We are a rehabilitation service company. Our therapists take walking-training equipment to care homes and clinics, and our own workshop builds and repairs it. We need a wearable powered exoskeleton for people who can stand but walk poorly. It assists both hips and both knees, and must sense what the wearer's own muscles do at each joint, so that it helps rather than leads.

One therapist fits it. The wearer also sits down in it, in a chair with arms. With the power off, the legs must still move. Padding comes off for washing between users.

| Need | Target or limit |
|---|---|
| Volume | 50 suits a year |
| Parts and assembly | €9,000 a suit at most |
| Mass with battery | 4.5 kg at most |
| Torque at each joint | 15 N·m peak, 4.5 N·m continuous |
| Speed | hip 200°/s, knee 300°/s |
| Hip motion | 20° back to 100° forward |
| Knee motion | straight to 100°; at peak torque no more than 2° past straight |
| Width when worn | 520 mm at most |
| Depth behind the back | 60 mm at most |
| Battery | 25.2 V nominal, to suit our chargers |
| Running time | 1.5 h at 35 W average |
| Waist girth | 760 to 890 mm |
| Thigh girth | 420 to 600 mm at the top, 370 to 450 mm above the knee |
| Lower-leg girth | 260 to 330 mm |
| Hip to knee | 400 to 440 mm |
| Rough handling | 150 N knock on a joint's outer face, 50 N tug on a lead |
| Emergency stop | to ISO 13850, independent of software, within reach of wearer or helper |
| Surroundings | indoors, 10 to 35 °C |

# The design

**What 15 N·m does to a leg**

A joint's torque reaches the body as a push on a cuff, so the distance from axis to cuff sets the force. The thigh arm's bracket is centred 160 mm below the hip, which gives 15 / 0.160 = 94 N. The knee is harder. Its upper arm is short, with the bracket 113 mm above the axis, so the lower thigh cuff takes 133 N. Over 121 x 58 mm of padding that is a mean of 19 kPa. The shank cuff, 238 mm below the knee, takes 63 N.

**Let the skeleton carry the weight**

The first choice is between a frame that stands on the floor and a suit that hangs on the body. A frame needs a rigid thigh link, an ankle joint and a foot plate on each leg. Two 400 mm aluminium tubes of 25 x 2 mm alone weigh 0.31 kg, before any ankle or foot. The frame must also match each wearer's thigh length, or it drags the cuffs along the skin.

These users can stand, so I leave the frame out. Each joint is a separate unit with an arm to the cuff or belt on either side. Only a webbing link joins the two thigh cuffs, and a ladder lock lets it out for longer thighs.

**A drive that fits beside an armchair**

Body, belt and lower arm put the hip housing's inner face 169 mm from the midline. The 520 mm limit leaves 91 mm a side. A housed servo motor of 60 mm behind the gear and its plate, which end at 28.5 mm, plus 6 mm of cap, needs 94.5 mm. A frameless motor, 50 mm across with an 8 mm stack, brings the whole unit to 58.5 mm.

The motor gives 0.25 N·m continuously. Driving the joint directly would take 4.5 / 0.25 = 18 times its 115 g of active parts, or 2.1 kg a joint. A size 14 strain-wave set at 50 to 1 solves that. With 70 % efficiency, 4.5 N·m asks 0.13 N·m of the motor, and the gear is rated 5.4 N·m. The 15 N·m peak asks 0.43 N·m for moments, and the driver limits it.

A ratio of 100 would halve the motor's torque, but the knee's 300°/s is 50 rpm and would need 5,000 rpm. At 50 to 1 it needs 2,500. A winding for 2,600 rpm at 25.2 V would just do on a fresh pack, but at 3 V a cell, or 21 V, it would drop to about 2,170, or 260°/s. The motor is therefore wound 25 % faster, for 3,250 rpm.

The price is current. The 15 N·m peak takes 6.8 A instead of 5.4 A. That is just over the 6.5 A that the phase plugs carry steadily. It should last only moments, but the model sets no time limit, so the driver needs one, or the joint larger plugs. 4.5 N·m takes 2 A. The driver also holds each joint to 300°/s, so that the faster motor doesn't run harder into the stops.

All four drives are identical. That makes 200 a year of each turned piece, and one spare to stock. There is no brake, so a leg can move with the power off.

**Sensing the wearer through the gear's own cup**

A separate torque flange would add mass and a costly bought part 200 times a year. The gear's steel cup already twists with the load, so I bond four crossed pairs of strain gauges to its diaphragm, 45° apart. They form two full bridges, whose sum cancels the ripple of the cam.

Their lead must leave a turning part. A slip ring would put sliding contacts in a millivolt circuit. The lead instead runs up a guard tube in the hollow motor shaft, onto a drum, and into a flat spiral of three turns. At a mean radius of 13.1 mm that is about 247 mm of lead. It has room for half a turn either way, and the hip turns 145° between stops.

**Keeping cup and hub together**

Six M3 screws clamp the cup between hub and retainer. Should friction fail, two hardened 3 mm dowels take the load. The gear's momentary 35 N·m puts 35 / (2 x 0.00925) = 1,890 N on each, or 268 MPa of shear, which hardened steel bears. The aluminium hub is softer and grips each over only 5.5 mm. That makes 115 MPa of bearing stress on average, but some 650 MPa at the hole's mouth, since the cup pushes 1.5 mm beyond it. This is near the bearing yield of 7075-T6, so the joint must be tested at 35 N·m before release. Hub and cup are reamed together and stay a pair, so a spare gear set comes with its own hub.

**A knee that must not bend backward**

Software limits are not enough here. A 5 mm pin in the gear case runs in an arc slot of the lower arm and seats on an aluminium plate at each end: at -30° and 115° at the hip, at 0° and 120° at the knee.

At a radius of 31.5 mm, 15 N·m puts 476 N on the pin. About 13 mm of it stands free, so it sees 6.3 N·m over 12.3 mm³, or 514 MPa. A run into the stop at full speed may double that, so the pin is hardened. The plate spreads the 476 N over 12 x 3 mm of nylon, at 13 MPa. A full-speed run doubles that too, and the pin bears 1.5 mm outside the plate's middle, so the nylon's edge may see 46 MPa, about its strength. The plate needs a larger seat. A nitrile buffer meets the pin 1.5° earlier.

**Arms that give sideways**

The legs also swing outward and twist, and no joint provides for that. The arms do it by flexing. In PA12, 36 x 7 mm, a straight arm is about a third as stiff sideways as a 3 mm aluminium strip of the same width, and lighter: 0.25 against 0.29 g/mm. In the driven direction the same section is 36 mm deep, and 15 N·m gives at most 10 MPa there.

The shank arm is different. The leg bears 50 mm inboard of it and twists it. It is therefore a closed box 12 mm thick, about 2.7 times as stiff in torsion as the flat bar, thinning to 7 mm along its bracket.

**Belt, cuffs and washing**

Each cuff is a fabric band, a polypropylene stiffener and a foam pad in knitted tube. A lace dial closes it, and a padded tongue lies under the laces when they are let out. Pads of belt, cuffs, joints, back and shoulders stick on hook-and-loop coins and peel off. Foam sewn into the shoulder straps could not come off for washing, so it has knitted covers too, with two holes in each pad that clear the screws at the back.

**Battery and stop circuit**

At 35 W for 1.5 h the suit needs 52.5 Wh, and the pack holds 60. Its seven cells lie in one row, 22 mm thick. Stacked behind the main board, whose plugs and leads reach 38 mm into the case, the pack would break the 60 mm limit. It therefore lies above the board, and the main unit with plate and pad stands 52 mm off the back.

The stop button sits in a small box clipped to the belly strap, on a coiled lead that draws out to 1.2 m. Its two contacts each open one of two relays in series in the motor supply. A separate reset button must be pressed before power returns.

**Making fifty a year**

A mould would have to be paid off over 50 to 200 pieces a year, so arms, covers and cases are laser-sintered in PA12. Arms are printed lying flat, so that they bend along their layers. Brass sleeves take the clamping of the M3 screws, since nylon creeps. Drive housings are turned from aluminium, with seats that belong together cut in one chucking where possible. Cloth is cut flat and sewn.

Gear sets, motors, bearings, dials, buckles and connectors are bought.

**Assembly and service**

The drive is built from the output outward: hub and bearing, cup, gear case, cam, motor, encoder board. The gauges' lead goes in last and is soldered through the hub's bore. The drive is then screwed to its upper arm, the boards and lower arm follow, and cover and cap close it. Each joint has one cable with a locking plug at the main unit. The knee's cable keeps 120 mm of slack for sitting and for long thighs.

**Check against the brief**

- Volume: no piece that we make needs a mould, but the hours for 50 suits a year are still to be counted.
- Cost: not costed; parts and assembly must be priced against the €9,000. Four equal drives, gauges on the gear's own cup and untooled plastics serve it.
- Mass: missed. My estimate is 5.1 kg against 4.5. The four metal-cased drives with their covers are nearly half of it. No single piece weighs the 0.6 kg that is over, so I ask the buyer: may the suit weigh 5.1 kg, plus what stiffer arms and cuffs at the knee add?
- Continuous torque: the gear's 5.4 N·m covers it; heat at 35 °C is to be tested.
- Peak torque: to be tested. At 15 N·m I expect the shank arm to twist about 8° and its cuff to give 15 mm, which is too much at the knee's stop, so the arm must be stiffened.
- Speed: to be tested under load. The hip needs only 1,667 rpm. The knee needs 2,500, and on a nearly empty pack, at 21 V, the motor should reach about 2,700 unloaded, enough for 325°/s.
- Hip motion: met, -25° to 110°.
- Knee motion: range met, 0° to 115°, though the last 1.5° to straight presses on the buffer. The 2° limit is missed: the drive's peak torque should turn the joint 0.3° past straight, and a leg that leans on the stop as hard adds 15 mm at 238 mm, or 3.6°, and another 0.5° for each millimetre that the thigh cuff gives, 113 mm above the axis. Arms and cuffs on both sides of the knee must be stiffened to give under 1.7° together, at some cost in mass and sideways give; the total at the leg is to be tested.
- Width: 455 mm as drawn, at a waist of about 790 mm. One of 890 mm adds some 32 mm if it grows evenly, which makes 487 of the 520; to be measured on the widest wearer.
- Depth: met, 52 mm.
- Battery: 25.2 V met; 60 / 35 = 1.7 h by calculation, to be tested on an aged pack, which must be replaced once it holds under 52.5 Wh.
- Girths: met. Waist 740 to 910 mm, thigh 400 to 630 and 350 to 470, lower leg 240 to 350.
- Hip to knee: met, 400 to 450 mm.
- Washing: met; the pads of belt, cuffs, joints, back and shoulders all peel off.
- Sensing, drag with the power off, fitting by one therapist, and sitting down between a chair's arms: to be tested.
- Surroundings: besides the heat, stiff grease and a cold pack at 10 °C are to be tested.
- Knock and tug: to be tested.
- Emergency stop: contacts, relays and reset work without software; the box hangs at the wearer's right side and comes off on its 1.2 m lead, within reach of wearer or helper; conformity to ISO 13850 is to be assessed.

The model that follows still has the soft arms and cuffs at the knee, the small seats under the stop plates and no time limit on the peak current. These, the costing, the count of hours, the tests and the buyer's answer on mass hold up its release.

design.py (build123d, millimetres) builds the pieces and their assembly, and ends with product, the parts list, where each made piece names the folder of its shop programs. Its other words: bodies: what moves as one, the first standing still; joins: how the copies of a body hold; joints: a tree, each at 0 in the pose drawn; stops: copies that meet at the end of a range; couples: gears, screws, belts and cables; cables: drawn only; order: each copy with the way it comes from, and how far; show: about six seconds of the product at work; stands: false if it is held, hung or bolted down; mounted: what a wall, door or bench holds; bends: pressed aside as the other moves; yearly: how many are made in a year; spec: the ratings, loads, sizes and flows of such a product; drives: what moves each axis; unit: two parts of one bought reducer or screw. Part 1 of 5:

FILE: design.py
"""Four-joint wearable walking trainer, drawn as it is worn; the wearer is left out.

+x is the wearer's left and -y the front. The pieces of a joint are built in the joint's own frame:
Z runs outward along the axis from the housing's inner face, X up the upper arm.
A course is a list of corners (x, y, radius) between two end points (x, y).
"""

import functools
import math

from build123d import *


# Skeleton
THIGH = 400
CALF_DROP, CALF_TAIL = 77, 340  # knee axis to the calf strap, and that strap's loose end, whose tip is the lowest point
KNEE_Z = CALF_DROP + CALF_TAIL
HIP_Z = KNEE_Z + THIGH
HIP_X, KNEE_X = 169, 151  # inner faces of the housings
HIP_RANGE, KNEE_RANGE = (-25, 110), (0, 115)  # flexion is positive
HIP_STOPS, KNEE_STOPS = (-30, 115), (0, 120)  # where the stop pin meets metal

# Teardrop housings and caps
POD_R = 42.5
WALL = 2
CREASE_R = 1.5
DECK_Z, DECK_R = 52.5, 39.5  # the flat that the cap sits on
CAP_TOP, CAP_SKIN, CAP_BEVEL = 58.5, 1.5, (5, 3.5)  # the bevel's width and height
CAP_CEILING, RIB_RADII, RIB_ARC = 55.6, (19.8, 22), 100  # the cap's middle is thick, and two ribs take a knock down to the drive's end cap
MOUTH_R, SKIRT_Z = 36, 43  # opening under the cap, and the edge that its hooks catch
HOOK_ANGLES, HOOK_W, HOOK_T, HOOK_BARB = (70, 150, 210, 290), 8, 1.1, 0.8
CAP_KEY = (37.8, 5, 1)  # a lug under the cap's rim lies in a notch of the deck: outer radius, width, depth
VENT_W, VENT_PITCH, INLETS, OUTLETS = 2, 4.8, (8, 10, 40), (6, 20, 36)  # slots in the rear wall: their count, and their lower and upper Z
LEDGE = 3  # the cover's rim stands on this much of the arm
PRINT_GAP, PILOT_GAP = 0.25, 0.15  # on each side: to a printed piece, and round a turned spigot
COVER_SCREW_R, COVER_SCREW_RUN, COVER_SCREWS = 38.2, 20, 3  # one at the round end, two this far along the flanks, clear of the hub
COVER_BOSS_D, COVER_BOSS_TOP, COVER_SINK, TIP_BOSS_D = 5.6, 18, 2, 6.6
SMALL_SCREW, SMALL_PILOT, SMALL_CLEAR, SMALL_HEAD = 2.2, 1.7, 2.6, 4.7  # thread-forming screws
SLEEVE_X, SLEEVE_W, SLEEVE_TOP = 52, 8, 19  # cable entry in the rear flank
SLEEVE_Z, SLEEVE_OUT, SLEEVE_L = (LEDGE + SLEEVE_TOP) / 2, 6, 17

# Arms and their brackets
ARM_W, ARM_T = 36, 7
BRACKET_H, BRACKET_T = 50, 5
WING, WING_ROOT_R = 21, 16
NUT_ON_WING, NUT_PITCH = 12.5, 28
BOLT_CLEAR, NUT_SEAT_D, NUT_SINK = 4.5, 10.5, 0.5
BRACKET_COLLAR, COLLAR_HOLE = 12, 14  # collars reach through the band, so that no cloth is clamped
BRACKET_SLEEVE, SLEEVE_HOLE, STIFF_HOLE = (7, 4.3, 8), 6.95, 7.2  # each nut is tightened on a metal sleeve between a washer and a plate, and the sleeve bears in the stiffener
STUD_D, STUD_L, STUD_PLATE = 4, 14, (43, 15, 1)  # a wing's two studs are clinched flush in one plate, so that no head stands toward the wearer
PLAIN_WASHER, LARGE_WASHER = (9, 4.3, 0.8), (12, 4.3, 1)  # ISO 7089 and ISO 7093
LINK_SLOT, LINK_SLOT_Z, LINK_SEWN = (21, 6.5), 10, 32  # for the thigh link: the slot, its place off the bracket's middle, and the lap of the strap's sewn eye
LINK_PIN_L = 26  # the eye is pushed through the slot and takes a pin, which the cuff then shuts in its seat
WAIST_WING, THIGH_WING, SHANK_WING = 18, 22, 30  # degrees by which the wings fold toward the limb
WAIST_X, CUFF_X = 150, 146  # outer faces of the belt and of the thigh cuffs
WAIST_ARM, THIGH_ARM, KNEE_ARM = 182, 185, 138  # axis to the end
HUB_R, HUB_T, HUB_GAP = 39, 10, 1  # the lower arm's hub, and its gap to the housing
HUB_IN = -HUB_GAP - HUB_T
SHANK_T = 12  # the leg bears 50 inboard of the shank arm and twists it, so it is a closed box, which thins to ARM_T along its bracket
SHANK_BOW, SHANK_LEAN = 12, 15  # the shank arm steps out round the knee, then leans in
SHANK_STEP, SHANK_STEP_BACK = (47, 63), (56, 72)  # where the step begins and ends, on its outer and its inner face
SHANK_KNUCKLE, SHANK_RUN = 96, 172
FLUTE_W, FLUTE_PITCH, FLUTE_DEEP = 11, 15, 1
SHANK_WALL, SHANK_FLANK_WALL, SHANK_HOLLOW, POWDER_HOLE = 2.5, 3, (12, 128), 5  # the hollow's ends, from the knuckle; the powder leaves by a hole at each
PAD_D, PAD_T = 66, 4  # cushion on the hub
# flank: its angle and the radius of its blend; crown, back: outer and inner face as (radius, z); tip: end of the cover
# tip_head: height of the tip screw's seat over the foot of its boss; the hip's goes in from the body's side, the knee's from outside
HIP_POD = dict(length=WAIST_ARM, flank=(15, 200), tip=130, tip_screw=122, tip_head=-2, wing=WAIST_WING,
               crown=[(DECK_R, DECK_Z), (72, 18, 80), (122, -6.5, 110), (WAIST_ARM + 5, -12)],
               back=[(0, 0), (68, 0, 40), (123, WAIST_X - HIP_X, 40), (WAIST_ARM + 5, WAIST_X - HIP_X)])
KNEE_POD = dict(length=KNEE_ARM, flank=(19, 50), tip=86, tip_screw=78, tip_head=7, wing=THIGH_WING,
                crown=[(DECK_R, DECK_Z), (64, 20, 50), (92, 6, 45), (KNEE_ARM + 5, 2)],
                back=[(0, 0), (64, 0, 20), (85, CUFF_X - KNEE_X, 16), (KNEE_ARM + 5, CUFF_X - KNEE_X)])
THIGH_FLANK, SHANK_FLANK = (20, 150), (32, 25)

# Belt and cuffs: a band, a stiffener and a pad, one inside the other
BAND_T, STIFF_T, LINER_T = 2, 1.5, 5
LAP = 0.1  # between plies that lie on each other
BELT_W, CUFF_W = 65, 58
STIFF_INSET, BAND_END_R = 4, 6
# Each pad is foam in a length of knitted tube, which is sewn shut through the foam at one end and drawn in at the other. It sticks on hook-and-loop coins, and peels off for washing.
COVER_T, COVER_MOUTH, COVER_GRAMS = 0.5, 2, 130  # the knit, the gape of its end, and what a square metre of it weighs
COIN_D, COIN_T = 19, STUD_PLATE[2]  # hook and loop together lie level with the brackets' plates
PAD_DEEP = BAND_T + STIFF_T + COIN_T  # from the band's outer face to the pad
CLOSING = 30  # a leg cuff's dial can draw it this much tighter, and the belt's 50
TONGUE_STEP = STIFF_T + COIN_T + LINER_T + LAP  # stiffener and pad run on as a tongue inside their other end, and lie under the laces when these are let out
BELT_FRONT, BELT_BACK = -86, 120
BELT_FLAT, BELT_FACET = 78, 30  # half of the front and back, and the angle of the panels beside them
BELT_Z = HIP_Z + WAIST_ARM - BRACKET_H / 2 + 6
UPPER_CUFF_Z = HIP_Z - THIGH_ARM + BRACKET_H / 2
LOWER_CUFF_Z = KNEE_Z + KNEE_ARM - BRACKET_H / 2
THIGH_ACROSS = 140
UPPER_THIGH, LOWER_THIGH = (-80, 84), (-68, 68)  # front and back; they close on girths of 400 to 630, and of 350 to 470
SHANK_ACROSS, SHANK_DEEP = 100, 104  # it closes on girths of 240 to 350
DIAL_D, DIAL_FLANGE, DIAL_H = 27, 30, 13
BELT_DIALS = (14, -48)
FLAP_END, FLAP_LIFT, UNDER_END = -45, 15, 20  # the belt's flap rides over the second dial; the belt closes on girths of 740 to 910
LACE_SPREAD, LACE_Z = 10, 2.3  # where a lace meets its guide

# Webbing and harness
WEB_T, WEB_W, NARROW_W = 1.5, 25, 20
BAR_D, PINCH = 4, 0.3  # bars of ladder locks and sliders, and how far a lock's nose presses into the webbing
LOOP_R = (BAR_D + WEB_T) / 2
FOLD_R = 1.5 * WEB_T  # of a loose end that turns down over its own diagonal
FOLD_RUN = math.pi * FOLD_R / math.sqrt(2)  # how far such a fold carries the strap on, and down
LINK_OUT, LINK_LOCK, LINK_TAIL = 14, 34, 65  # the link stands off the cuffs; its lock under the upper slot; its loose end, which lets it out for a thigh of 450
CALF_Z, CALF_TAIL_X, CALF_LOCK_X, KEEPER_X = KNEE_Z - CALF_DROP, 128, 81, 92
CALF_FRONT, CALF_BACK, CALF_INNER = -52, 46, 32
SHOULDER_W, SHOULDER_T = 72, BAND_T + LINER_T
SHOULDER_DRIFT = 0.35  # sideways run of the pad for each mm that it goes back
STRAP_ON_FACET = 43  # where the front strap meets the belt's panel
HARNESS_Z = HIP_Z + 328  # the upper ladder locks; the heights of pads and front straps count from here
PAD_TIP_Z, CHEST_Z, STERNUM_Z, SHOULDER_Z, PAD_END_Z = 4, 87, 172, 226, 124
CHEST_TILT = 24
SHOULDER_BACK = -84
LOWER_LOCK_Z, BELT_TAIL_Z, LOCK_BARS = -115, -233, 9
BELLY_Z, BELLY_TAIL = HIP_Z + 250, 73
ADJUSTER = 6.5  # from a buckle's joint to the bar that its running strap goes round
STERNUM_BUCKLE_X, STERNUM_TAIL_X, STERNUM_TAIL = 24, -14, 210

# Screws. Every machine screw goes in with a sealing thread locker; those of the cup and the circular spline are class 12.9.
M3_CLEAR, M3_SINK, M3_CORE, M3_COUNTERSINK = 3.4, 6.2, 2.5, 6.72
BIG_SCREW, BIG_PILOT, BIG_CLEAR = 2.9, 2.3, 3.3  # thread-forming screws
EDGE = 0.3  # lead-in on turned pieces
FIT, GLUE = 0.02, 0.04  # play of a spigot, and of a bonded seat
CENTRING, PRESS = 0.01, 0.01  # play of the seats that centre cam and cup in the circular spline; a pin's interference
DRAW = 0.15  # left open under a flange that clamps a bearing's ring, which may be 0.12 narrow
DOWEL_D, DOWEL_L = 3, 8
CUP_DOWEL_PCD, CUP_DOWEL_L, CUP_DOWEL_Z = 18.5, 12, -3  # two pins key the cup to the hub; the two are reamed together and stay a pair
CUP_DOWEL_CLEAR, CUP_DOWEL_DEEP, DOWEL_DRILL = 3.2, 4, 2.8  # the retainer's holes clear the pins; they are blind like the hub's, and so shut the pins in
LINK_PIN_DEEP = WEB_T + DOWEL_D / 2  # from the arm's inner face to the middle of a thigh link's pin
LIMITER_D, LIMITER_BORE, LIMITER_HOLE, LIMITER_LEAD = 4.6, 3.2, 4.55, 0.4  # sleeves in the arms that the M3 screws clamp in place of the nylon

# Strain wave set, size 14, 50 to 1
RATIO = 50
RING_D, RING_W, RING_PCD, RING_SCREWS = 50, 6, 44, 6
CUP_PD, CUP_L, CUP_BOSS, CUP_BORE, CUP_PCD, CUP_SCREWS = 35.56, 18.5, 23, 11, 17, 6
CUP_WALL = 0.012 * CUP_PD
CAM_HUB_D, CAM_L, CAM_BORE = 14.6, 10, 6
CUP_Z = 2.5  # face of the cup's boss
BOSS_TOP = CUP_Z + 7 * CUP_WALL
RING_Z = CUP_Z + CUP_L
RING_TOP = RING_Z + RING_W
CAM_TOP = RING_Z + CAM_L
SET_SCREW_Z, FLAT_R, FLAT_L = CAM_TOP - 2, 2.6, 4
GAUGE_R, GAUGE_ANGLES = 13.7, (30, 75, 120, 165)  # pairs 90 degrees apart make a full bridge; the two bridges' sum cancels the cam's ripple

# Output side
ROLLER_BORE, ROLLER_D, ROLLER_W, ROLLER_Z = 40, 51, 5, 1  # crossed roller bearing
ROLLER_TOP = ROLLER_Z + ROLLER_W
ROLLER_RIM_D = 47  # shoulders that touch its outer ring
SEAL_D, SEAL_CORD, SEAL_GROOVE_D, SEAL_GROOVE = 44, 1.5, 46.6, (-2.2, -0.2)
LIP_D, LIP_BORE, LIP_Z, LIP_RELIEF = 54, 44.4, -3, 0.4
OUTPUT_Z, NOSE_ROOM_Z = -6, -4  # the face that the lower arm is screwed to, and the floor under the drive's nose
HUB_THREAD, HUB_PITCH, RELIEF_D, RELIEF = 39, 0.75, 37.8, (-1.9, -0.6)
OUTPUT_NUT_Z, OUTPUT_NUT_TOP, SPANNER_SLOT = OUTPUT_Z + 0.3, -1, (3, 1.2)  # the ends of the nut's thread; width and depth of its slots
OUTPUT_BORE, OUTPUT_FLOOR, OUTPUT_TOP = 37.2, 1.3, 7.5
LEAD_SLOT_W, LEAD_SLOT_Z, LEAD_SLOT_R = 3, -2, 12.5
ARM_PCD, ARM_SCREWS, ARM_ANGLE, ARM_SINK = 32, 8, 22.5, 2
RETAINER_Z, RETAINER_TOP, RETAINER_ROOM_D, TUBE_Z = 0, 14.5, 8.5, 2
TUBE_D, TUBE_WALL = 2.5, 0.3
TUBE_SEAT_D = TUBE_D + FIT
LEAD_D, BUSH_BORE = 1.2, 1.5  # the gauges' lead is six twisted cores of 0.4; a drop of silicone holds it in the bush, on the drum and in the tray
TERMINAL, TERMINAL_X = (2.4, 6, 0.2), 2  # the lead and the gauges' own wires are soldered to it
HUB_PLUG = (CUP_BORE + 0.2, 3)

# Housings of the drive
NOSE_D, FLANGE_D, CASE_PCD = 56, 70, 64
CASE_Z, CASE_FLANGE_TOP, CASE_NECK_TOP, CASE_TOP = 10.5, 15.5, 19.5, 24.5
CASE_WAIST_D, CASE_BORE, CASE_STEP_Z = 53, 38, 8.3
MOUNT_SCREWS, MOUNT_ANGLE, MOUNT_SINK = 6, 30, 3
CASE_SCREWS, CASE_ANGLE = 3, 60
PIN_D, PIN_L, PIN_LOW, PIN_R = 5, 30, -7.5, 31.5  # the stop pin stands in both flanges of the gear case
PIN_TOP, PIN_SEAT_D, PIN_DRILL, PIN_ROOM, STOP_FLOOR = PIN_LOW + PIN_L, PIN_D - 2 * PRESS, 4.8, 0.6, PIN_LOW - 0.5
PIN_SLOT_W, PIN_FLOAT = PIN_D + 2 * FIT, 0.15  # a radial slot of the bearing housing backs the pin sideways, and leaves it this much more room in and out
# At each stop the pin seats on a plate, which bears on the end of its pocket: 15 N m turn the joint 0.3 degrees further.
# The driver slows before a stop by either encoder, and trips at 18 N m; should it not slow, a run into the plate at full speed ends at 30 N m.
STOP_RADII, STOP_ARC, STOP_T = (24, 36), 18, 3  # the arc counts from the seated pin
BUFFER_RADII, BUFFER_LEAD, BUFFER_T = (28, 35), 1.5, 4  # the pin meets the rubber so many degrees sooner, and squeezes it by 10 % with 1.5 N m
CRADLE = 3  # degrees from the middle of the pin to the horns of the hollow that takes it
MOTOR_DOWEL_R, MOTOR_DOWEL_ANGLE, MOTOR_NOTCH = 28.3, 90, (3.1, 3.5)
RING_THREAD, RING_DRILL = 6, 8
CASE_SEAL_CORD, CASE_SEAL_D, CASE_SEAL_DEEP = 1, 52.6, 0.7
PLATE_D, PLATE_RIM_Z, PLATE_TOP = 52, CASE_TOP + 0.1, RING_TOP + 1.5  # the motor plate's rim centres it on the circular spline, and squeezes the seal
PLATE_RELIEF_D, PLATE_RELIEF_Z, PLATE_BORE, PLATE_BOSS_D, PLATE_LIP_D = 37, RING_TOP + 0.5, 15.6, 22, 11.4
CLAMP_T, CLAMP_PCD, CLAMP_SCREWS, CLAMP_THREAD, CLAMP_DRILL = 1.5, 16.8, 3, 4, 4.7
M2_CLEAR, M2_CORE, M2_COUNTERSINK = 2.2, 1.6, 4.48
TIE_PCD, TIE_SCREWS, TIE_ANGLE, TIE_FLANGE_D = 59, 4, 45, 67
MOTOR_TUBE_D, MOTOR_BORE, MOTOR_SHOULDER_D, MOTOR_TOP = 55, RING_D + GLUE, 48.4, 49.8
END_CAP_TOP, END_STEP_D, END_STEP_Z, END_SPIGOT_Z, END_BORE = 52.4, 33, 46, 48.8, 18.4
NOTCHES, NOTCH_W, NOTCH_R = ((0, 11), (180, 17)), 20, 3.5  # ways for the leads: angle, and where each begins
WINDOW_W, WINDOW_END = 9, 14.3  # the optical sensor looks through it

# Motor, 50 x 8, and its shaft
STATOR_D, STATOR_BORE, STACK, STACK_Z = 50, 35, 8, 35
COIL_H, COIL_RIM, SLOTS, POLES = 4, 1.6, 18, 20
COIL_R = (STATOR_D / 2 - COIL_RIM + STATOR_BORE / 2 + 1.3) / 2
AIR_GAP, ROTOR_BORE, MAGNET_OUT = 0.6, 26, 2
STATOR_TURN, PHASE_ANGLES, PHASE_WIRE = 170, (-20, 0, 20), 1.4  # its phase leads face the taper
LOW_BEARING, TOP_BEARING = (5, 11, 5), (6, 13, 5)  # 685 and 686, both 2RS, whose lips keep the grease in the gear: bore, outside, width
LOW_BEARING_Z, TOP_BEARING_Z = RETAINER_TOP - LOW_BEARING[2], CAM_TOP + 1.5
TOP_BEARING_TOP = TOP_BEARING_Z + TOP_BEARING[2]  # both rings of the 686 are clamped, and it takes the cam's thrust of 34 N either way
SHAFT_FLOAT = 0.4  # the shaft slides in the 685
SHAFT_BORE, SHAFT_TOP, COLLAR_D = 3.2, 45.3, 8.2
SHAFT_PITCH, ROTOR_NUT_Z, ROTOR_NUT_T, NUT_ROOM_D = 0.75, 42, 3, 16.4
DRIVE_Z, DRIVE_SLOT_L, DRIVE_SLOT_R = 40.3, 7.5, 2  # a flat on the shaft's end drives the carrier by a slot
CLIP_D, CLIP_T, CLIP_GROOVE = 5, 0.7, 0.75
CARRIER_Z, CARRIER_FLOOR, CARRIER_STEP_Z, CARRIER_RIM, CARRIER_HOLE = CAM_TOP + 1, 39.6, DRIVE_Z + 0.2, 1.5, 5
CODE_DISC, OUTPUT_MAGNET = (25, 18, 0.5), (8, 4, 2)  # outside, bore and height
OPTICAL_R = 11
HOLDER_Z, HOLDER_TOP, HOLDER_D, HOLDER_MOUTH = 45.7, 51.4, 5.5, 1.8  # the magnet's holder lines the guard tube's mouth, and carries the lead's drum
HOLDER_PLAY = 0.05  # for a low-strength adhesive, so that it twists off for service
RATED, PEAK = 5.4, 15  # N m: the gear's rating, and the driver's limit of 6.8 A

# Boards of a joint
ENCODER_D, ENCODER_T, ENCODER_Z, ENCODER_HOLE, ENCODER_SCREW_R = 30, 1, 48.4, 7, 12.6
TUBE_TOP = 47.9
# The gauges' lead turns with the tube and a drum on top of it. From there it lies in a fixed tray as a flat spiral of 250 mm, which winds and unwinds like a watch spring:
# it has room for half a turn either way, is never twisted, and bends no tighter than the drum.
TRAY_Z, TRAY_FLOOR, TRAY_TOP, TRAY_R, TRAY_WALL, TRAY_HOLE = 52.6, 53.4, 55, 18.2, 1.2, 18
TRAY_FOOT, TRAY_SEAT, TRAY_GATE = (8, 5), 1.6, (-28, 10)  # a foot's plan, and its thickness under the screw; the gate's angle and width
LEAD_Z, LEAD_BEND, LEAD_GROOVE = TRAY_FLOOR + LEAD_D / 2, 3.8, 1.4
SPIRAL_RADII, SPIRAL_TURNS, SPIRAL_ANGLE = (LEAD_BEND / math.tan(math.pi / 8), 17), 3, -50  # it begins and ends at that angle
DRUM_D, DRUM_HUB_D, DRUM_Z, DRUM_TOP, DRUM_ANGLE = 17, 8, 50, LEAD_Z + LEAD_D / 2, SPIRAL_ANGLE - 45
BOARD_R, BOARD_HOLE, MAIN_HOLE, PLUG_OUT = 2, 2.4, 3.2, 1.8
DRIVER_SIZE, DRIVER_T, DRIVER_HOLES, DRIVER_Z = (52, 30), 1.6, (22.7, 10), 23.5
POST_X, POST_DEEP, POST_W = 36.5, 7, 5.4
DRIVER_PLANE = Plane((POST_X, 0, DRIVER_Z), x_dir=(0, 1, 0), z_dir=(1, 0, 0))
AMP_SIZE, AMP_T, AMP_HOLES = (26, 30), 1.2, [(-9.7, 0), (9.7, 0)]
AMP_PLANE = Plane((56, 0, 9))
# connectors: x and y on the board, and the turn of a mouth that faces +Y
ENCODER_PORT = (9.6, 0, -90)
PHASE_PORT, SUPPLY_PORT, HALL_PORT, ANGLE_PORT, TORQUE_PORT = (-12, 10.2, 0), (0, 0.6, 180), (13, 11.6, 0), (1.9, 11.6, 0), (13.5, -11, 0)
GAUGE_PORT, SIGNAL_PORT = (-9.5, -8.8, 90), (3, 8.8, 90)

# Main unit. Its frame stands on the back plate: X to the wearer's right, Y up, Z backward.
BOX_W, BOX_H, BOX_R, BOX_DEEP, LID_DEEP, LID_R = 200, 215, 22, 30, 14, 11
BOX_Z = HIP_Z + 338
BACK_T, BACK_W, BACK_TOP, TONGUE_W, BACK_PAD_T = 2, 180, 100, 110, 5
BACK_WINDOW = 120
BACK_PAD, BACK_PAD_R = (170, 148, 10), 24  # width, height, and its middle above the case's
BACK_COINS = (66, 55)  # off the pad's middle
PLATE_SCREWS = [(x, y) for x in (-68, 68) for y in (-72, 91)]
LID_SCREWS = [(x, y) for x in (-86, 86) for y in (-94, 94)]
PACK, PACK_Y, PACK_GRIP = (135, 72, 22), 46, 8  # 7 cells in a row
PACK_END = BOX_W / 2 - PACK[0]
PACK_PLAY = 0.5  # the pack goes this much further in than its latch needs
PACK_KEY = (20, 4, 2)  # a groove in the pack's underside takes a rib of the bay, so that it goes in one way up: off the middle, width, depth
BLADE, BLADE_PITCH, BLADE_SLOT, BLADE_LEAD = (6, 0.8, 6), 6, (7, 1.4, 7), 0.6  # the pack's contacts spring inside their slots
LATCH_T = 2.3  # 6 N free it
PACK_Z = WALL + PRINT_GAP + PACK[2] / 2
PANEL_Z = 16
STOP_Y, SWITCH_Y, RESET_Y, SOCKET_XS = -18, -56, -77, (-50, 50, -20, 20)
RESET_D, RESET_HOLE, RESET_TRAVEL, RESET_DEEP, RESET_TABS = 12, 12.2, 1.5, 23, 5
STOP_HOLE, STOP_TRAVEL, SWITCH_HOLE, SOCKET_HOLE = 16.2, 4, 20, 16.2
MAIN_SIZE, MAIN_T, MAIN_HOLES = (110, 68), 1.6, (51, 30)
MAIN_PLANE = Plane((-14, -32, 8))
JOINT_PORTS = [(x, -25, 0) for x in (-36, 36, -12, 12)]
PACK_PORT, SWITCH_PORT, STOP_PORT, RESET_PORT = (-38, 26, 0), (40, 8, 90), (40, 24, 90), (50, -20, 90)
EAR_T, EAR_W, BOSS_D, LID_SEAT = 5, 50, 7.5, 5
EAR_COLLAR = 7  # the strap lies round the collar, under a large washer
SOCKET_OUT, SOCKET_IN, SOCKET_DEEP, PLUG_L = 4, 15, 9, 32  # M12
CABLE_D = 5

# Stop box. It is clipped on the belly strap at the right hand, and comes off to be held. Z runs up from its top, X toward the body.
STOP_BOX_D, STOP_BOX_L, STOP_SCREW_R = 42, 56, 17
CLIP_X, CLIP_W, CLIP_LEAF, CLIP_ROOT, CLIP_BARB = 22, 16, 2, 3, 0.8
GRIP_HOLE, GRIP_FLATS, GRIP_TAIL = 10, 9, 8.4  # strain relief bushing

# Board connectors with their plugs
SH_SIDE, PICO_LOCK = (1.7, 2.6, 2.9), (3.5, 4.2, 2)  # lying: behind and before the origin, height
SH_TOP, VH_TOP, XH_TOP = (2.9, 4.25, 1.5), (8.5, 10.9, 5.6), (5.75, 7, 2.8)  # upright: depth, height, plug above it
MICRO_FIT = (9.65, 7.4, 9.9, 7)
VH_PITCH, VH_ROW, VH_HOLE = 3.96, 0.55, 1.7  # JST VH: pitch, the pins' row off the body's middle, and their holes

LOW = (Align.CENTER, Align.CENTER, Align.MIN)
HIGH = (Align.CENTER, Align.CENTER, Align.MAX)


def sin(degrees):
    return math.sin(math.radians(degrees))


def cos(degrees):
    return math.cos(math.radians(degrees))


def tan(degrees):
    return math.tan(math.radians(degrees))


def polar(radius, angle, z=0):
    return Vector(radius * cos(angle), radius * sin(angle), z)


def leftward(way):
    return Vector(-way.Y, way.X)


def legs_of(corners):
    points = [Vector(*c[:2]) for c in corners]
    return points, [(b - a).normalized() for a, b in zip(points, points[1:])]


def beside(corners, by, first=None, legs=1):
    """The same course moved to its left; its first legs may move by another distance."""
    points, ways = legs_of(corners)
    shifts = [first if first is not None and k < legs else by for k in range(len(ways))]
    moved = [tuple(points[0] + leftward(ways[0]) * shifts[0])[:2]]
    for k, (u, v) in enumerate(zip(ways, ways[1:]), 1):
        turn = u.cross(v).Z
        p = points[k] + (v * shifts[k - 1] - u * shifts[k]) / turn
        moved.append((p.X, p.Y, max(corners[k][2] - math.copysign(1, turn) * max(shifts[k - 1:k + 1]), 0) if corners[k][2] else 0))
    return moved + [tuple(points[-1] + leftward(ways[-1]) * shifts[-1])[:2]]


def stretches(corners):
    """The straights and bends of a course, as (start, way, length, angle, radius); a bend to the left is positive."""
    points, ways = legs_of(corners)
    found, here = [], points[0]
    for k, (u, v) in enumerate(zip(ways, ways[1:]), 1):
        radius, angle = corners[k][2], math.degrees(math.atan2(u.cross(v).Z, u.dot(v)))
        cut = radius * tan(abs(angle) / 2)
        straight = (points[k] - here).dot(u) - cut
        assert straight > -1e-6, f"the bend at {corners[k]} has no room"
        start, way = here + u * straight, u
        if straight > 1e-6:
            found.append((here, u, straight, 0, 0))
        elif found and abs(found[-1][4] - radius) < 1e-6 and found[-1][3] * angle > 0:
            start, way, _, before, _ = found.pop()
            angle += before
        if radius:
            found.append((start, way, radius * math.radians(abs(angle)), angle, radius))
        here = points[k] + v * cut
    return found + [(here, ways[-1], (points[-1] - here).length, 0, 0)]


def along(stretch, share):
    """Point and direction at that share of a stretch."""
    start, way, length, angle, radius = stretch
    if not angle:
        return start + way * length * share, way
    inward = leftward(way) * math.copysign(radius, angle)
    return start + inward - inward.rotate(Axis.Z, angle * share), way.rotate(Axis.Z, angle * share)


def edges_of(corners):
    return [Edge.make_three_point_arc(*(along(s, t)[0] for t in (0, 0.5, 1))) if s[3] else Edge.make_line(s[0], along(s, 1)[0]) for s in stretches(corners)]


def between(one, other=None):
    """The face between two courses that run the same way, or inside one that a straight closes."""
    other = other or [one[0], one[-1]]
    ends = [Edge.make_line(one[k][:2], other[k][:2]) for k in (0, -1) if one[k][:2] != other[k][:2]]
    face = Face(Wire(edges_of(one) + edges_of(other) + ends))
    return face if face.normal_at().Z > 0 else -face


def strip(course, thickness, width, end_r=0):
    """A band along that centre course, standing evenly about the XY plane."""
    with BuildPart() as band:
        extrude(between(beside(course, thickness / 2), beside(course, -thickness / 2)), width / 2, both=True)
        if end_r:
            fillet([e for e in band.edges() for end in (course[0], course[-1]) if (Vector(e.center().X, e.center().Y) - Vector(end)).length < 0.01 and abs(e.center().Z) > 1], end_r)
    return band.part


def teardrop(radius, flank, length):
    """Plan of a round end that narrows to an arm along +X."""
    angle, blend = flank
    neck = (radius / cos(angle) - ARM_W / 2) / tan(angle)
    half = [(length, ARM_W / 2), (neck, ARM_W / 2, blend), (radius * tan(angle / 2), radius, radius), (-radius, radius, radius)]
    return half + [(c[0], -c[1], *c[2:]) for c in reversed(half)]


def height(course, x):
    """Height of a side profile at x."""
    for edge in edges_of(course):
        if (edge @ 0).X <= x <= (edge @ 1).X:
            return edge.intersect(Axis((x, 0, 0), (0, 1, 0)))[0].Y


def spun(upper, lower):
    """All that lies between two side profiles, round the joint's axis."""
    side = Plane((0, 0, 0), x_dir=(-1, 0, 0), z_dir=(0, 1, 0))
    return Solid.revolve(side * between(upper, lower), 360, Axis.Z)


def prism(plan, low=-60, high=70):
    return Solid.extrude(Pos(0, 0, low) * between(plan), (0, 0, high - low))


# Brackets. A bracket and its cuff share one frame: X points away from the limb, Z up along it.

def wing_point(wing, distance, side=1):
    return (-distance * sin(wing), side * (ARM_W / 2 + distance * cos(wing)))


def nut_planes(wing):
    """The four bolts of a bracket, on the band's outer face, pointing outward."""
    return [Plane((*wing_point(wing, NUT_ON_WING, side), z), x_dir=(0, 0, 1), z_dir=(cos(wing), side * sin(wing), 0)) for side in (-1, 1) for z in (-NUT_PITCH / 2, NUT_PITCH / 2)]


@functools.cache
def bracket(wing):
    seat = [wing_point(wing, WING, -1), (0, -ARM_W / 2, WING_ROOT_R), (0, ARM_W / 2, WING_ROOT_R), wing_point(wing, WING)]
    with BuildPart() as plate:
        add(strip(beside(seat, -BRACKET_T / 2), BRACKET_T, BRACKET_H, 4))
        with Locations(*nut_planes(wing)):
            Cylinder(BRACKET_COLLAR / 2, BAND_T, align=HIGH)
            Cylinder(SLEEVE_HOLE / 2, 3 * BRACKET_T, mode=Mode.SUBTRACT)
            with Locations((0, 0, BRACKET_T - NUT_SINK)):
                Cylinder(NUT_SEAT_D / 2, BRACKET_T, align=LOW, mode=Mode.SUBTRACT)
                Cone(SLEEVE_HOLE / 2, SLEEVE_HOLE / 2 + EDGE, EDGE, align=HIGH, mode=Mode.SUBTRACT)
        for low, high in zip(nut_planes(wing)[::2], nut_planes(wing)[1::2]):  # a lengthwise slot between each pair
            with BuildSketch(Plane((low.origin + high.origin) / 2, x_dir=low.x_dir, z_dir=low.z_dir)):
                SlotOverall(NUT_PITCH / 2, 3)
            extrude(amount=2 * BRACKET_T, both=True, mode=Mode.SUBTRACT)
    return plate.part


def link_slot(end):
    """The slot for the thigh link near the upper (1) or lower (-1) end of a bracket, and the seat of its pin, open toward the cuff."""
    with BuildPart() as slot:
        with BuildSketch(Plane.YZ.shift_origin((0, 0, end * LINK_SLOT_Z))):
            RectangleRounded(*LINK_SLOT, 1)
        extrude(amount=2 * ARM_T, both=True)
        with BuildSketch(Plane.XZ.shift_origin((0, 0, end * LINK_SLOT_Z))):
            SlotCenterPoint((0, 0), (LINK_PIN_DEEP - PILOT_GAP, 0), DOWEL_D + 2 * PILOT_GAP)
        extrude(amount=LINK_PIN_L / 2 + PRINT_GAP, both=True)
    return slot.part


def bracket_plane(x, z, lean=0):
    """Where a bracket lies in its joint's frame."""
    return Plane((x, 0, z), x_dir=(-sin(lean), 0, cos(lean)), z_dir=(cos(lean), 0, sin(lean)))


# Upper arms, covers and caps

def pod_plan(pod, inset=0):
    return beside(teardrop(POD_R, pod["flank"], pod["length"]), inset)


def pod_skin(pod, floor):
    """The outer shape of a housing with its arm, above the side profile floor."""
    crown = [(0, DECK_Z), (*pod["crown"][0], 0), *pod["crown"][1:]]
    with BuildPart() as skin:
        add(prism(pod_plan(pod)))
        add(spun(crown, floor), mode=Mode.INTERSECT)
        flanks = [f for f in skin.faces() if abs(f.normal_at().Z) < 1e-6 and f.center().X < pod["length"] - 1]
        tops = [f for f in skin.faces() if f.normal_at().Z > 0.1]
        fillet([e for f in flanks for e in f.edges() if any(e.is_same(o) for t in tops for o in t.edges())], CREASE_R)
    return skin.part


def sleeve_plane(pod, rear):
    """The cable entry on the outer face of the rear flank; Z points out of the wall, Y or -Y along the joint's axis."""
    angle = pod["flank"][0]
    return Plane((SLEEVE_X, rear * (POD_R / cos(angle) - SLEEVE_X * tan(angle)), 0), x_dir=(cos(angle), -rear * sin(angle), 0), z_dir=(sin(angle), rear * cos(angle), 0))


def tip_floor(pod):
    """Height of the foot of the boss under the cover's tip."""
    return round(height(beside(pod["back"], ARM_T), pod["tip_screw"]) - 1, 1)


def tip_screw_at(pod):
    return Pos(pod["tip_screw"], 0, tip_floor(pod) + pod["tip_head"]) * Rot(0 if pod["tip_head"] > 0 else 180, 0, 0)


def tip_screw_hole(pod):
    """Room for the head, the clear hole, and the pilot beyond it."""
    with BuildPart() as hole:
        with Locations(tip_screw_at(pod)):
            Cylinder(SMALL_HEAD / 2, ARM_T, align=LOW)
            Cylinder(SMALL_CLEAR / 2, abs(pod["tip_head"]), align=HIGH)
            Cylinder(SMALL_PILOT / 2, 2 * abs(pod["tip_head"]) + 3.5, align=HIGH)
    return hole.part


def cover_boss_places(pod):
    flank = polar(COVER_SCREW_R, 90 - pod["flank"][0]) + polar(COVER_SCREW_RUN, -pod["flank"][0])
    return [polar(COVER_SCREW_R, 180), flank, Vector(flank.X, -flank.Y)]


def upper_arm(pod):
    back, tip = pod["back"], pod["tip"]
    with BuildPart() as arm:
        add(pod_skin(pod, back))
        under_cover = Pos(tip, 0, 0) * Solid.make_box(200, 200, 200, Plane((-200, -100, -100)))
        add(spun([(0, 70), (pod["length"], 70)], beside(back, LEDGE)) & under_cover, mode=Mode.SUBTRACT)
        add(spun(beside(back, ARM_T), beside(back, 1)) & prism(pod_plan(pod, WALL + PRINT_GAP)) & Pos(1, 0, 0) * under_cover)  # step that locates the cover
        add(bracket_plane(pod["length"] - BRACKET_H / 2, back[-1][1]) * bracket(pod["wing"]))
        with Locations((pod["tip_screw"], 0, tip_floor(pod))):
            Cylinder(TIP_BOSS_D / 2 + PRINT_GAP, ARM_T, align=LOW, mode=Mode.SUBTRACT)
        add(tip_screw_hole(pod), mode=Mode.SUBTRACT)
        with Locations(*[(POST_X, y, ARM_T - 1) for y in (-DRIVER_HOLES[0], DRIVER_HOLES[0])]):  # posts of the driver board
            Box(POST_DEEP, POST_W, DRIVER_Z + DRIVER_HOLES[1] + 4 - ARM_T, align=(Align.MAX, Align.CENTER, Align.MIN))
        with Locations(DRIVER_PLANE):
            with GridLocations(2 * DRIVER_HOLES[0], 2 * DRIVER_HOLES[1], 2, 2):
                Cylinder(SMALL_PILOT / 2, POST_DEEP, align=HIGH, mode=Mode.SUBTRACT)
        with Locations(AMP_PLANE):  # bosses of the amplifier
            with Locations(*AMP_HOLES):
                Cylinder(2.7, 7, align=HIGH)
                Cylinder(SMALL_PILOT / 2, 6.5, align=HIGH, mode=Mode.SUBTRACT)
        Cylinder(NOSE_D / 2 + PILOT_GAP, 3 * ARM_T, mode=Mode.SUBTRACT)  # pilot of the drive
        with Locations((0, 0, ARM_T)):
            Cone(NOSE_D / 2, NOSE_D / 2 + 0.7, 0.7, align=HIGH, mode=Mode.SUBTRACT)
        with PolarLocations(CASE_PCD / 2, MOUNT_SCREWS, MOUNT_ANGLE):
            Cylinder(LIMITER_HOLE / 2, ARM_T, align=LOW, mode=Mode.SUBTRACT)
            Cylinder(M3_SINK / 2, MOUNT_SINK, align=LOW, mode=Mode.SUBTRACT)
        with Locations((0, 0, ARM_T)):
            with PolarLocations(CASE_PCD / 2, MOUNT_SCREWS, MOUNT_ANGLE):
                Cone(LIMITER_HOLE / 2, LIMITER_HOLE / 2 + LIMITER_LEAD, LIMITER_LEAD, align=HIGH, mode=Mode.SUBTRACT)
            with PolarLocations(CASE_PCD / 2, CASE_SCREWS, CASE_ANGLE):  # room for the heads of the case screws
                Cylinder(M3_SINK / 2, 3.5, align=HIGH, mode=Mode.SUBTRACT)
        with BuildSketch():  # notch for the stop pin
            SlotCenterPoint((NOSE_D / 2, 0), (PIN_R, 0), PIN_D + 2 * PRINT_GAP)
        extrude(amount=ARM_T, mode=Mode.SUBTRACT)
        with Locations(*cover_boss_places(pod)):
            Cylinder(SMALL_CLEAR / 2, ARM_T, align=LOW, mode=Mode.SUBTRACT)
            Cylinder(SMALL_HEAD / 2, COVER_SINK, align=LOW, mode=Mode.SUBTRACT)
    return arm.part


def make_waist_arm():
    return upper_arm(HIP_POD)


def make_knee_arm():
    with BuildPart() as arm:
        add(upper_arm(KNEE_POD))
        add(bracket_plane(KNEE_ARM - BRACKET_H / 2, CUFF_X - KNEE_X) * link_slot(1), mode=Mode.SUBTRACT)
    return arm.part


def cover(pod, rear):
    """rear: the side of the joint's frame, +1 or -1 in Y, that faces backward."""
    crown = [(0, DECK_Z), (*pod["crown"][0], 0), *pod["crown"][1:]]
    flank = Location(Plane(polar(POD_R, rear * (90 - pod["flank"][0])), x_dir=polar(1, -rear * pod["flank"][0])))
    with BuildPart() as shell:
        add(pod_skin(pod, beside(pod["back"], LEDGE)))
        add(spun(beside(crown, -WALL), [(0, -40), (pod["length"], -40)]) & prism(pod_plan(pod, WALL)), mode=Mode.SUBTRACT)
        with Locations((pod["tip"] - PRINT_GAP, 0, 0)):
            Box(100, 100, 100, align=(Align.MIN, Align.CENTER, Align.CENTER), mode=Mode.SUBTRACT)
        with Locations((0, 0, SKIRT_Z)):  # skirt for the cap's hooks, open toward the leads
            Cylinder(MOUTH_R + 1.5, DECK_Z - 1 - SKIRT_Z, 270, rotation=(0, 0, 45), align=(None, None, Align.MIN))
            Cylinder(MOUTH_R, 20, mode=Mode.SUBTRACT)
        with Locations((0, 0, DECK_Z)):
            Cone(MOUTH_R, MOUTH_R + 0.6, 0.6, align=HIGH, mode=Mode.SUBTRACT)
        with Locations(*[p + (0, 0, ARM_T) for p in cover_boss_places(pod)]):
            Cylinder(COVER_BOSS_D / 2, COVER_BOSS_TOP - ARM_T, align=LOW)
            Cylinder(SMALL_PILOT / 2, COVER_BOSS_TOP - ARM_T, align=LOW, mode=Mode.SUBTRACT)
        add(Pos(pod["tip_screw"], 0, tip_floor(pod)) * Solid.make_cylinder(TIP_BOSS_D / 2, 20) & spun(beside(crown, -WALL / 2), [(0, -40), (pod["length"], -40)]))
        add(tip_screw_hole(pod), mode=Mode.SUBTRACT)
        with Locations((0, 0, DECK_Z)):  # notch for the cap's lug
            Box(CAP_KEY[0] + PRINT_GAP, CAP_KEY[1] + 2 * PRINT_GAP, CAP_KEY[2] + PRINT_GAP, align=(Align.MAX, Align.CENTER, Align.MAX), mode=Mode.SUBTRACT)
        with Locations(*[Rot(0, 0, rear * (165 - math.degrees(k * VENT_PITCH / POD_R))) * Pos(POD_R, 0, INLETS[1]) for k in range(INLETS[0])]):  # air comes in low at the rear
            Box(3 * WALL, VENT_W, INLETS[2] - INLETS[1], align=LOW, mode=Mode.SUBTRACT)
        with Locations(*[flank * Pos(k * VENT_PITCH, 0, OUTLETS[1]) for k in range(OUTLETS[0])]):  # and leaves by the rear flank
            Box(VENT_W, 3 * WALL, OUTLETS[2] - OUTLETS[1], align=LOW, mode=Mode.SUBTRACT)
        with Locations(sleeve_plane(pod, rear)):
            Box(SLEEVE_W, 2 * SLEEVE_TOP, 3 * WALL, mode=Mode.SUBTRACT)
    return shell.part


def make_left_hip_cover():
    return cover(HIP_POD, -1)


def make_right_hip_cover():
    return cover(HIP_POD, 1)


def make_left_knee_cover():
    return cover(KNEE_POD, -1)


def make_right_knee_cover():
    return cover(KNEE_POD, 1)


def make_cap():
    hook, catch = MOUTH_R - PILOT_GAP, SKIRT_Z - 0.05 - PRINT_GAP
    crown, shoulder, root = DECK_R - CAP_BEVEL[0], CAP_TOP - CAP_BEVEL[1], CAP_TOP - 2
    with BuildPart() as cap:
        with BuildSketch(Plane.XZ):
            add(between([(0, CAP_TOP), (crown, CAP_TOP, 5), (DECK_R, shoulder, 2), (DECK_R, DECK_Z, 0), (hook, DECK_Z, 0), (hook, shoulder, 0), (crown - CAP_SKIN, CAP_TOP - CAP_SKIN, 0),
                         (RIB_RADII[1] + 2 * CAP_SKIN, CAP_TOP - CAP_SKIN, 0), (RIB_RADII[1], CAP_CEILING, 0), (0, CAP_CEILING)]))
        revolve(axis=Axis.Z)
        with BuildSketch(Plane.XY.offset(CAP_CEILING)):  # the leads pass between the ribs
            for middle in (90, 270):
                add(sector(RIB_RADII, middle - RIB_ARC / 2, middle + RIB_ARC / 2))
        extrude(amount=END_CAP_TOP + PRINT_GAP - CAP_CEILING)
        for angle in HOOK_ANGLES:  # a ramp at the root of each barb takes up the skirt's tolerance; the hooks are freed from inside the cover
            span = math.degrees(HOOK_W / hook)
            with BuildSketch(Plane.XZ.rotated((0, 0, angle - span / 2))):
                Polygon((hook - HOOK_T, root), (hook - HOOK_T, catch - 2.6), (hook - 0.3, catch - 2.6), (MOUTH_R + HOOK_BARB, catch - 0.4), (MOUTH_R + HOOK_BARB, catch),
                        (MOUTH_R + PRINT_GAP, catch), (hook, catch + PRINT_GAP + PILOT_GAP), (hook, root), align=None)
            revolve(axis=Axis.Z, revolution_arc=span)
        with Locations((-CAP_KEY[0], 0, DECK_Z)):  # the lug lets it seat one way only, and keeps the hooks from the leads
            Box(CAP_KEY[0] - MOUTH_R, *CAP_KEY[1:], align=(Align.MIN, Align.CENTER, Align.MAX))
    return cap.part


# Lower arms: they hang along -X of the joint's frame

THIGH_BACK = [(0, HUB_IN), (56, HUB_IN, 60), (128, CUFF_X - HIP_X, 50), (THIGH_ARM + 5, CUFF_X - HIP_X)]
THIGH_FACE = [(0, -HUB_GAP), (46, -HUB_GAP, 40), *beside(THIGH_BACK, ARM_T)[2:]]
SHANK_BACK = [(-HUB_R - 5, HUB_IN), (SHANK_STEP_BACK[0], HUB_IN, 18), (SHANK_STEP_BACK[1], HUB_IN + SHANK_BOW, 6), (SHANK_KNUCKLE, HUB_IN + SHANK_BOW, 40),
              (SHANK_KNUCKLE + SHANK_RUN * cos(SHANK_LEAN), HUB_IN + SHANK_BOW - SHANK_RUN * sin(SHANK_LEAN))]
SHANK_NECK = Vector(beside(SHANK_BACK, SHANK_T)[-1]) - polar(BRACKET_H - 10, -SHANK_LEAN)
SHANK_FACE = [(-HUB_R - 5, -HUB_GAP), (SHANK_STEP[0], -HUB_GAP, 8), (SHANK_STEP[1], HUB_IN + SHANK_BOW + SHANK_T, 10), beside(SHANK_BACK, SHANK_T)[3], (SHANK_NECK.X, SHANK_NECK.Y, 150), beside(SHANK_BACK, ARM_T)[-1]]


def shank_plane(from_end):
    """A place on the inner face of the shank arm's leaning part."""
    x, z = SHANK_BACK[-1]
    return bracket_plane(-x + from_end * cos(SHANK_LEAN), z + from_end * sin(SHANK_LEAN), SHANK_LEAN)


def stop_places(stops, turn, z):
    """The two ends of a slot, at that height: X runs through the seated pin, and Y on into the stop. What lies at one end is turned over at the other."""
    return [Location(Plane((0, 0, z), x_dir=polar(1, turn * stop), z_dir=(0, 0, turn * way))) for stop, way in zip(stops, (-1, 1))]


def sector(radii, start, end):
    with BuildSketch() as plan:
        Circle(radii[1])
        Circle(radii[0], mode=Mode.SUBTRACT)
        Polygon((0, 0), *[polar(2 * radii[1], start + (end - start) * k / 2) for k in range(3)], align=None, mode=Mode.INTERSECT)
    return plan.sketch


def stop_plan(radii, lead):
    """A sector with a hollow, which the pin meets that many degrees before its stop."""
    with BuildSketch() as plan:
        add(sector(radii, CRADLE - lead, STOP_ARC))
        with Locations(Rot(0, 0, -lead) * Pos(PIN_R, -PILOT_GAP)):
            Circle(PIN_D / 2 + PILOT_GAP, mode=Mode.SUBTRACT)
    return plan.sketch

def lower_arm(blank, stops, turn):
    """turn: +1 or -1, the way the stop pin runs along its slot as the joint flexes."""
    low, high = sorted(turn * stop for stop in stops)
    pocket = (STOP_RADII[0] - PILOT_GAP, STOP_RADII[1] + PILOT_GAP)
    with BuildPart() as arm:
        add(blank)
        with Locations((0, 0, NOSE_ROOM_Z)):  # room for the drive's nose, and pilot of the output nut
            Cylinder(LIP_D / 2 + 0.5, HUB_T, align=LOW, mode=Mode.SUBTRACT)
            Cylinder(SEAL_D / 2 + PILOT_GAP, NOSE_ROOM_Z - OUTPUT_Z, align=HIGH, mode=Mode.SUBTRACT)
            Cone(SEAL_D / 2, SEAL_D / 2 + 0.6, 0.6, align=HIGH, mode=Mode.SUBTRACT)
        with Locations((0, 0, OUTPUT_Z)):  # room for the cup's screws, and the hole for the hub's dowel
            Cylinder(CUP_BOSS / 2 + 0.3, 3.3, align=HIGH, mode=Mode.SUBTRACT)
            with Locations(*HUB_DOWEL):
                Cylinder(DOWEL_D / 2 + PILOT_GAP, 3.5, align=HIGH, mode=Mode.SUBTRACT)
        with Locations((0, 0, HUB_IN)):
            with PolarLocations(ARM_PCD / 2, ARM_SCREWS, ARM_ANGLE):
                Cylinder(LIMITER_HOLE / 2, ARM_T, align=LOW, mode=Mode.SUBTRACT)
                Cylinder(M3_SINK / 2, ARM_SINK, align=LOW, mode=Mode.SUBTRACT)
                with Locations((0, 0, ARM_SINK)):
                    Cone(LIMITER_HOLE / 2 + LIMITER_LEAD, LIMITER_HOLE / 2, LIMITER_LEAD, align=LOW, mode=Mode.SUBTRACT)
        with Locations(polar(COVER_SCREW_R, 180)):  # with the joint straight, a driver reaches the cover's screw through it
            Cylinder(M3_SINK / 2, 3 * HUB_T, mode=Mode.SUBTRACT)
        with BuildSketch(Plane.XY.offset(STOP_FLOOR)):  # the stop's slot, with a pocket for plate and buffer at each end
            SlotArc(Edge.make_three_point_arc(*(polar(PIN_R, a) for a in (low, (low + high) / 2, high))), PIN_D + 2 * PRINT_GAP)
            add(sector(pocket, low - STOP_ARC, low))
            add(sector(pocket, high, high + STOP_ARC))
        extrude(amount=HUB_T, mode=Mode.SUBTRACT)
    return arm.part


def make_stop_plate():
    with BuildPart() as plate:
        extrude(stop_plan(STOP_RADII, 0), STOP_T / 2, both=True)
    return plate.part


def make_stop_buffer():
    """It lies on the plate, and is bonded by its back to the pocket's end; at its sides it is free to bulge."""
    with BuildPart() as buffer:
        extrude(stop_plan(BUFFER_RADII, BUFFER_LEAD), BUFFER_T / 2, both=True)
    return buffer.part


def eased(body):
    """The arm with the edges of its outer face rounded."""
    flanks = [f for f in body.faces() if abs(f.normal_at().Z) < 1e-6 and f.area > 3 and abs(f.normal_at().X + 1) > 1e-6]
    tops = [f for f in body.faces() if f.normal_at().Z > 0.5]
    return body.fillet(CREASE_R, [e for f in flanks for e in f.edges() if any(e.is_same(o) for t in tops for o in t.edges())])


@functools.cache
def thigh_blank():
    with BuildPart() as blank:
        add(eased((spun(THIGH_FACE, THIGH_BACK) & prism(teardrop(HUB_R, THIGH_FLANK, THIGH_ARM))).solid().rotate(Axis.Z, 180)))
        seat = bracket_plane(BRACKET_H / 2 - THIGH_ARM, CUFF_X - HIP_X)
        add(seat * bracket(THIGH_WING))
        add(seat * link_slot(-1), mode=Mode.SUBTRACT)
    return blank.part


@functools.cache
def shank_blank():
    side = Solid.extrude(Plane.XZ.offset(-50) * between(SHANK_FACE, SHANK_BACK), (0, -100, 0))
    with BuildPart() as blank:
        add(eased((side & prism(teardrop(HUB_R, SHANK_FLANK, 300))).solid().rotate(Axis.Z, 180)))
        add(shank_plane(BRACKET_H / 2) * bracket(SHANK_WING))
        knuckle = shank_plane(SHANK_RUN)
        inner = Plane(knuckle.origin, x_dir=-knuckle.z_dir, z_dir=knuckle.x_dir)
        with BuildSketch(inner):  # two flutes with a rib between, on the inner face
            with Locations(((SHANK_RUN - BRACKET_H) / 2, 0)):
                with GridLocations(0, FLUTE_PITCH, 1, 2):
                    SlotOverall(SHANK_RUN - BRACKET_H - 22, FLUTE_W)
        extrude(amount=FLUTE_DEEP, mode=Mode.SUBTRACT)
        with BuildSketch(inner.offset(FLUTE_DEEP + SHANK_WALL)):
            with Locations((sum(SHANK_HOLLOW) / 2, 0)):
                SlotOverall(SHANK_HOLLOW[1] - SHANK_HOLLOW[0], ARM_W - 2 * SHANK_FLANK_WALL)
        extrude(amount=SHANK_T - FLUTE_DEEP - 2 * SHANK_WALL, mode=Mode.SUBTRACT)
        with Locations(inner):
            with Locations((SHANK_HOLLOW[0] + POWDER_HOLE / 2 + 0.5, 0), (SHANK_HOLLOW[1] - POWDER_HOLE / 2 - 0.5, 0)):
                Cylinder(POWDER_HOLE / 2, SHANK_T, mode=Mode.SUBTRACT)
        with Locations((CALF_Z - KNEE_Z, 0, 0)):
            Cylinder(BIG_PILOT / 2, 40, mode=Mode.SUBTRACT)
    return blank.part


STOPS = [(HIP_STOPS, 1), (HIP_STOPS, -1), (KNEE_STOPS, -1), (KNEE_STOPS, 1)]  # of the four joints, with the way that the pin runs


def make_left_thigh_arm():
    return lower_arm(thigh_blank(), *STOPS[0])


def make_right_thigh_arm():
    return lower_arm(thigh_blank(), *STOPS[1])


def make_left_shank_arm():
    return lower_arm(shank_blank(), *STOPS[2])


def make_right_shank_arm():
    return lower_arm(shank_blank(), *STOPS[3])


def make_joint_pad():
    with BuildPart() as pad:
        Cylinder(PAD_D / 2 - COVER_T, PAD_T - 2 * COVER_T, align=LOW)
    return pad.part


def make_joint_pad_cover():
    with BuildPart() as tube:
        Cylinder(PAD_D / 2, PAD_T, align=LOW)
        fillet(tube.edges().filter_by(GeomType.CIRCLE), COVER_T)
        add(Pos(0, 0, COVER_T) * make_joint_pad(), mode=Mode.SUBTRACT)
        with Locations((-PAD_D / 2, 0, PAD_T / 2)):
            Box(PAD_D / 4, PAD_D / 3, COVER_MOUTH, mode=Mode.SUBTRACT)
    return tube.part


# The drive, the same at all four joints. A section lists (diameter, z) round the piece, and a chamfer where an edge has one.

def outline_of(section):
    """The section as (radius, z), with its chamfers drawn."""
    points, out = [Vector(p[0] / 2, p[1]) for p in section], []
    for k, p in enumerate(points):
        near = (points[k - 1], points[(k + 1) % len(points)])
        out += [p + (q - p).normalized() * section[k][2] for q in near] if len(section[k]) > 2 else [p]
    return [(p.X, p.Y) for p in out]


def sketch_of(section):
    with BuildSketch(Plane.XZ) as half:
        Polygon(*outline_of(section), align=None)
    return half.sketch


HOUSING_TOP = CASE_Z - DRAW  # the gear case's spigot bears on the outer ring before the flanges meet
BEARING_HOUSING = [(LIP_BORE, LIP_Z, EDGE), (LIP_D, LIP_Z, EDGE), (LIP_D, 0), (NOSE_D, 0, 0.5), (NOSE_D, ARM_T), (FLANGE_D, ARM_T, EDGE), (FLANGE_D, HOUSING_TOP, EDGE), (ROLLER_D, HOUSING_TOP, 0.5),
                   (ROLLER_D, ROLLER_Z), (ROLLER_RIM_D, ROLLER_Z), (ROLLER_RIM_D, ROLLER_Z - LIP_RELIEF), (LIP_BORE, ROLLER_Z - LIP_RELIEF),
                   (LIP_BORE, SEAL_GROOVE[1]), (SEAL_GROOVE_D, SEAL_GROOVE[1]), (SEAL_GROOVE_D, SEAL_GROOVE[0]), (LIP_BORE, SEAL_GROOVE[0])]
GEAR_CASE = [(ROLLER_RIM_D, ROLLER_TOP), (ROLLER_D - CENTRING, ROLLER_TOP, EDGE), (ROLLER_D - CENTRING, CASE_Z), (FLANGE_D, CASE_Z, EDGE), (FLANGE_D, CASE_FLANGE_TOP), (CASE_WAIST_D, CASE_FLANGE_TOP), (CASE_WAIST_D, CASE_NECK_TOP),
             (FLANGE_D, CASE_NECK_TOP), (FLANGE_D, CASE_TOP, EDGE), (CASE_SEAL_D, CASE_TOP), (CASE_SEAL_D, CASE_TOP - CASE_SEAL_DEEP), (RING_D, CASE_TOP - CASE_SEAL_DEEP, EDGE), (RING_D, RING_Z),
             (CASE_BORE, RING_Z, EDGE), (CASE_BORE, CASE_STEP_Z), (ROLLER_RIM_D, CASE_STEP_Z)]
OUTPUT_HUB = [(CUP_BORE, OUTPUT_Z, EDGE), (HUB_THREAD, OUTPUT_Z, 0.5), (HUB_THREAD, RELIEF[0]), (RELIEF_D, RELIEF[0]), (RELIEF_D, RELIEF[1]), (ROLLER_BORE, RELIEF[1], EDGE), (ROLLER_BORE, ROLLER_TOP),
              (SEAL_D, ROLLER_TOP), (SEAL_D, OUTPUT_TOP, EDGE), (OUTPUT_BORE, OUTPUT_TOP, EDGE), (OUTPUT_BORE, CUP_Z), (CUP_BORE, CUP_Z, EDGE)]
OUTPUT_NUT = [(HUB_THREAD, OUTPUT_NUT_Z, 0.1), (SEAL_D, OUTPUT_NUT_Z, EDGE), (SEAL_D, ROLLER_Z, 0.6), (ROLLER_BORE + EDGE, ROLLER_Z), (ROLLER_BORE + EDGE, OUTPUT_NUT_TOP), (HUB_THREAD, OUTPUT_NUT_TOP)]
CUP_RETAINER = [(RETAINER_ROOM_D, RETAINER_Z), (CUP_BORE - CENTRING, RETAINER_Z, EDGE), (CUP_BORE - CENTRING, BOSS_TOP), (CUP_BOSS, BOSS_TOP, EDGE), (CUP_BOSS, RETAINER_TOP, 0.5),
                (LOW_BEARING[1] - PRESS, RETAINER_TOP, EDGE), (LOW_BEARING[1] - PRESS, LOW_BEARING_Z), (RETAINER_ROOM_D, LOW_BEARING_Z), (RETAINER_ROOM_D, LOW_BEARING_Z - 0.5),
                (TUBE_SEAT_D, LOW_BEARING_Z - 0.5), (TUBE_SEAT_D, TUBE_Z), (RETAINER_ROOM_D, TUBE_Z)]
JOURNAL_D, CAM_SEAT_D = LOW_BEARING[0] - CENTRING, CAM_BORE - CENTRING
ROTOR_SHAFT = [(SHAFT_BORE, LOW_BEARING_Z), (JOURNAL_D, LOW_BEARING_Z, EDGE), (JOURNAL_D, RETAINER_TOP + SHAFT_FLOAT), (CAM_SEAT_D, RETAINER_TOP + SHAFT_FLOAT, 0.1), (CAM_SEAT_D, RING_Z - CLIP_GROOVE),
               (CLIP_D, RING_Z - CLIP_GROOVE), (CLIP_D, RING_Z), (CAM_SEAT_D, RING_Z), (CAM_SEAT_D, CAM_TOP), (COLLAR_D, CAM_TOP), (COLLAR_D, TOP_BEARING_Z), (TOP_BEARING[0], TOP_BEARING_Z),
               (TOP_BEARING[0], SHAFT_TOP, 0.5), (SHAFT_BORE, SHAFT_TOP)]
PLATE_BOSS_TOP, PLATE_LIP_Z = TOP_BEARING_TOP - DRAW, CAM_TOP + 0.5
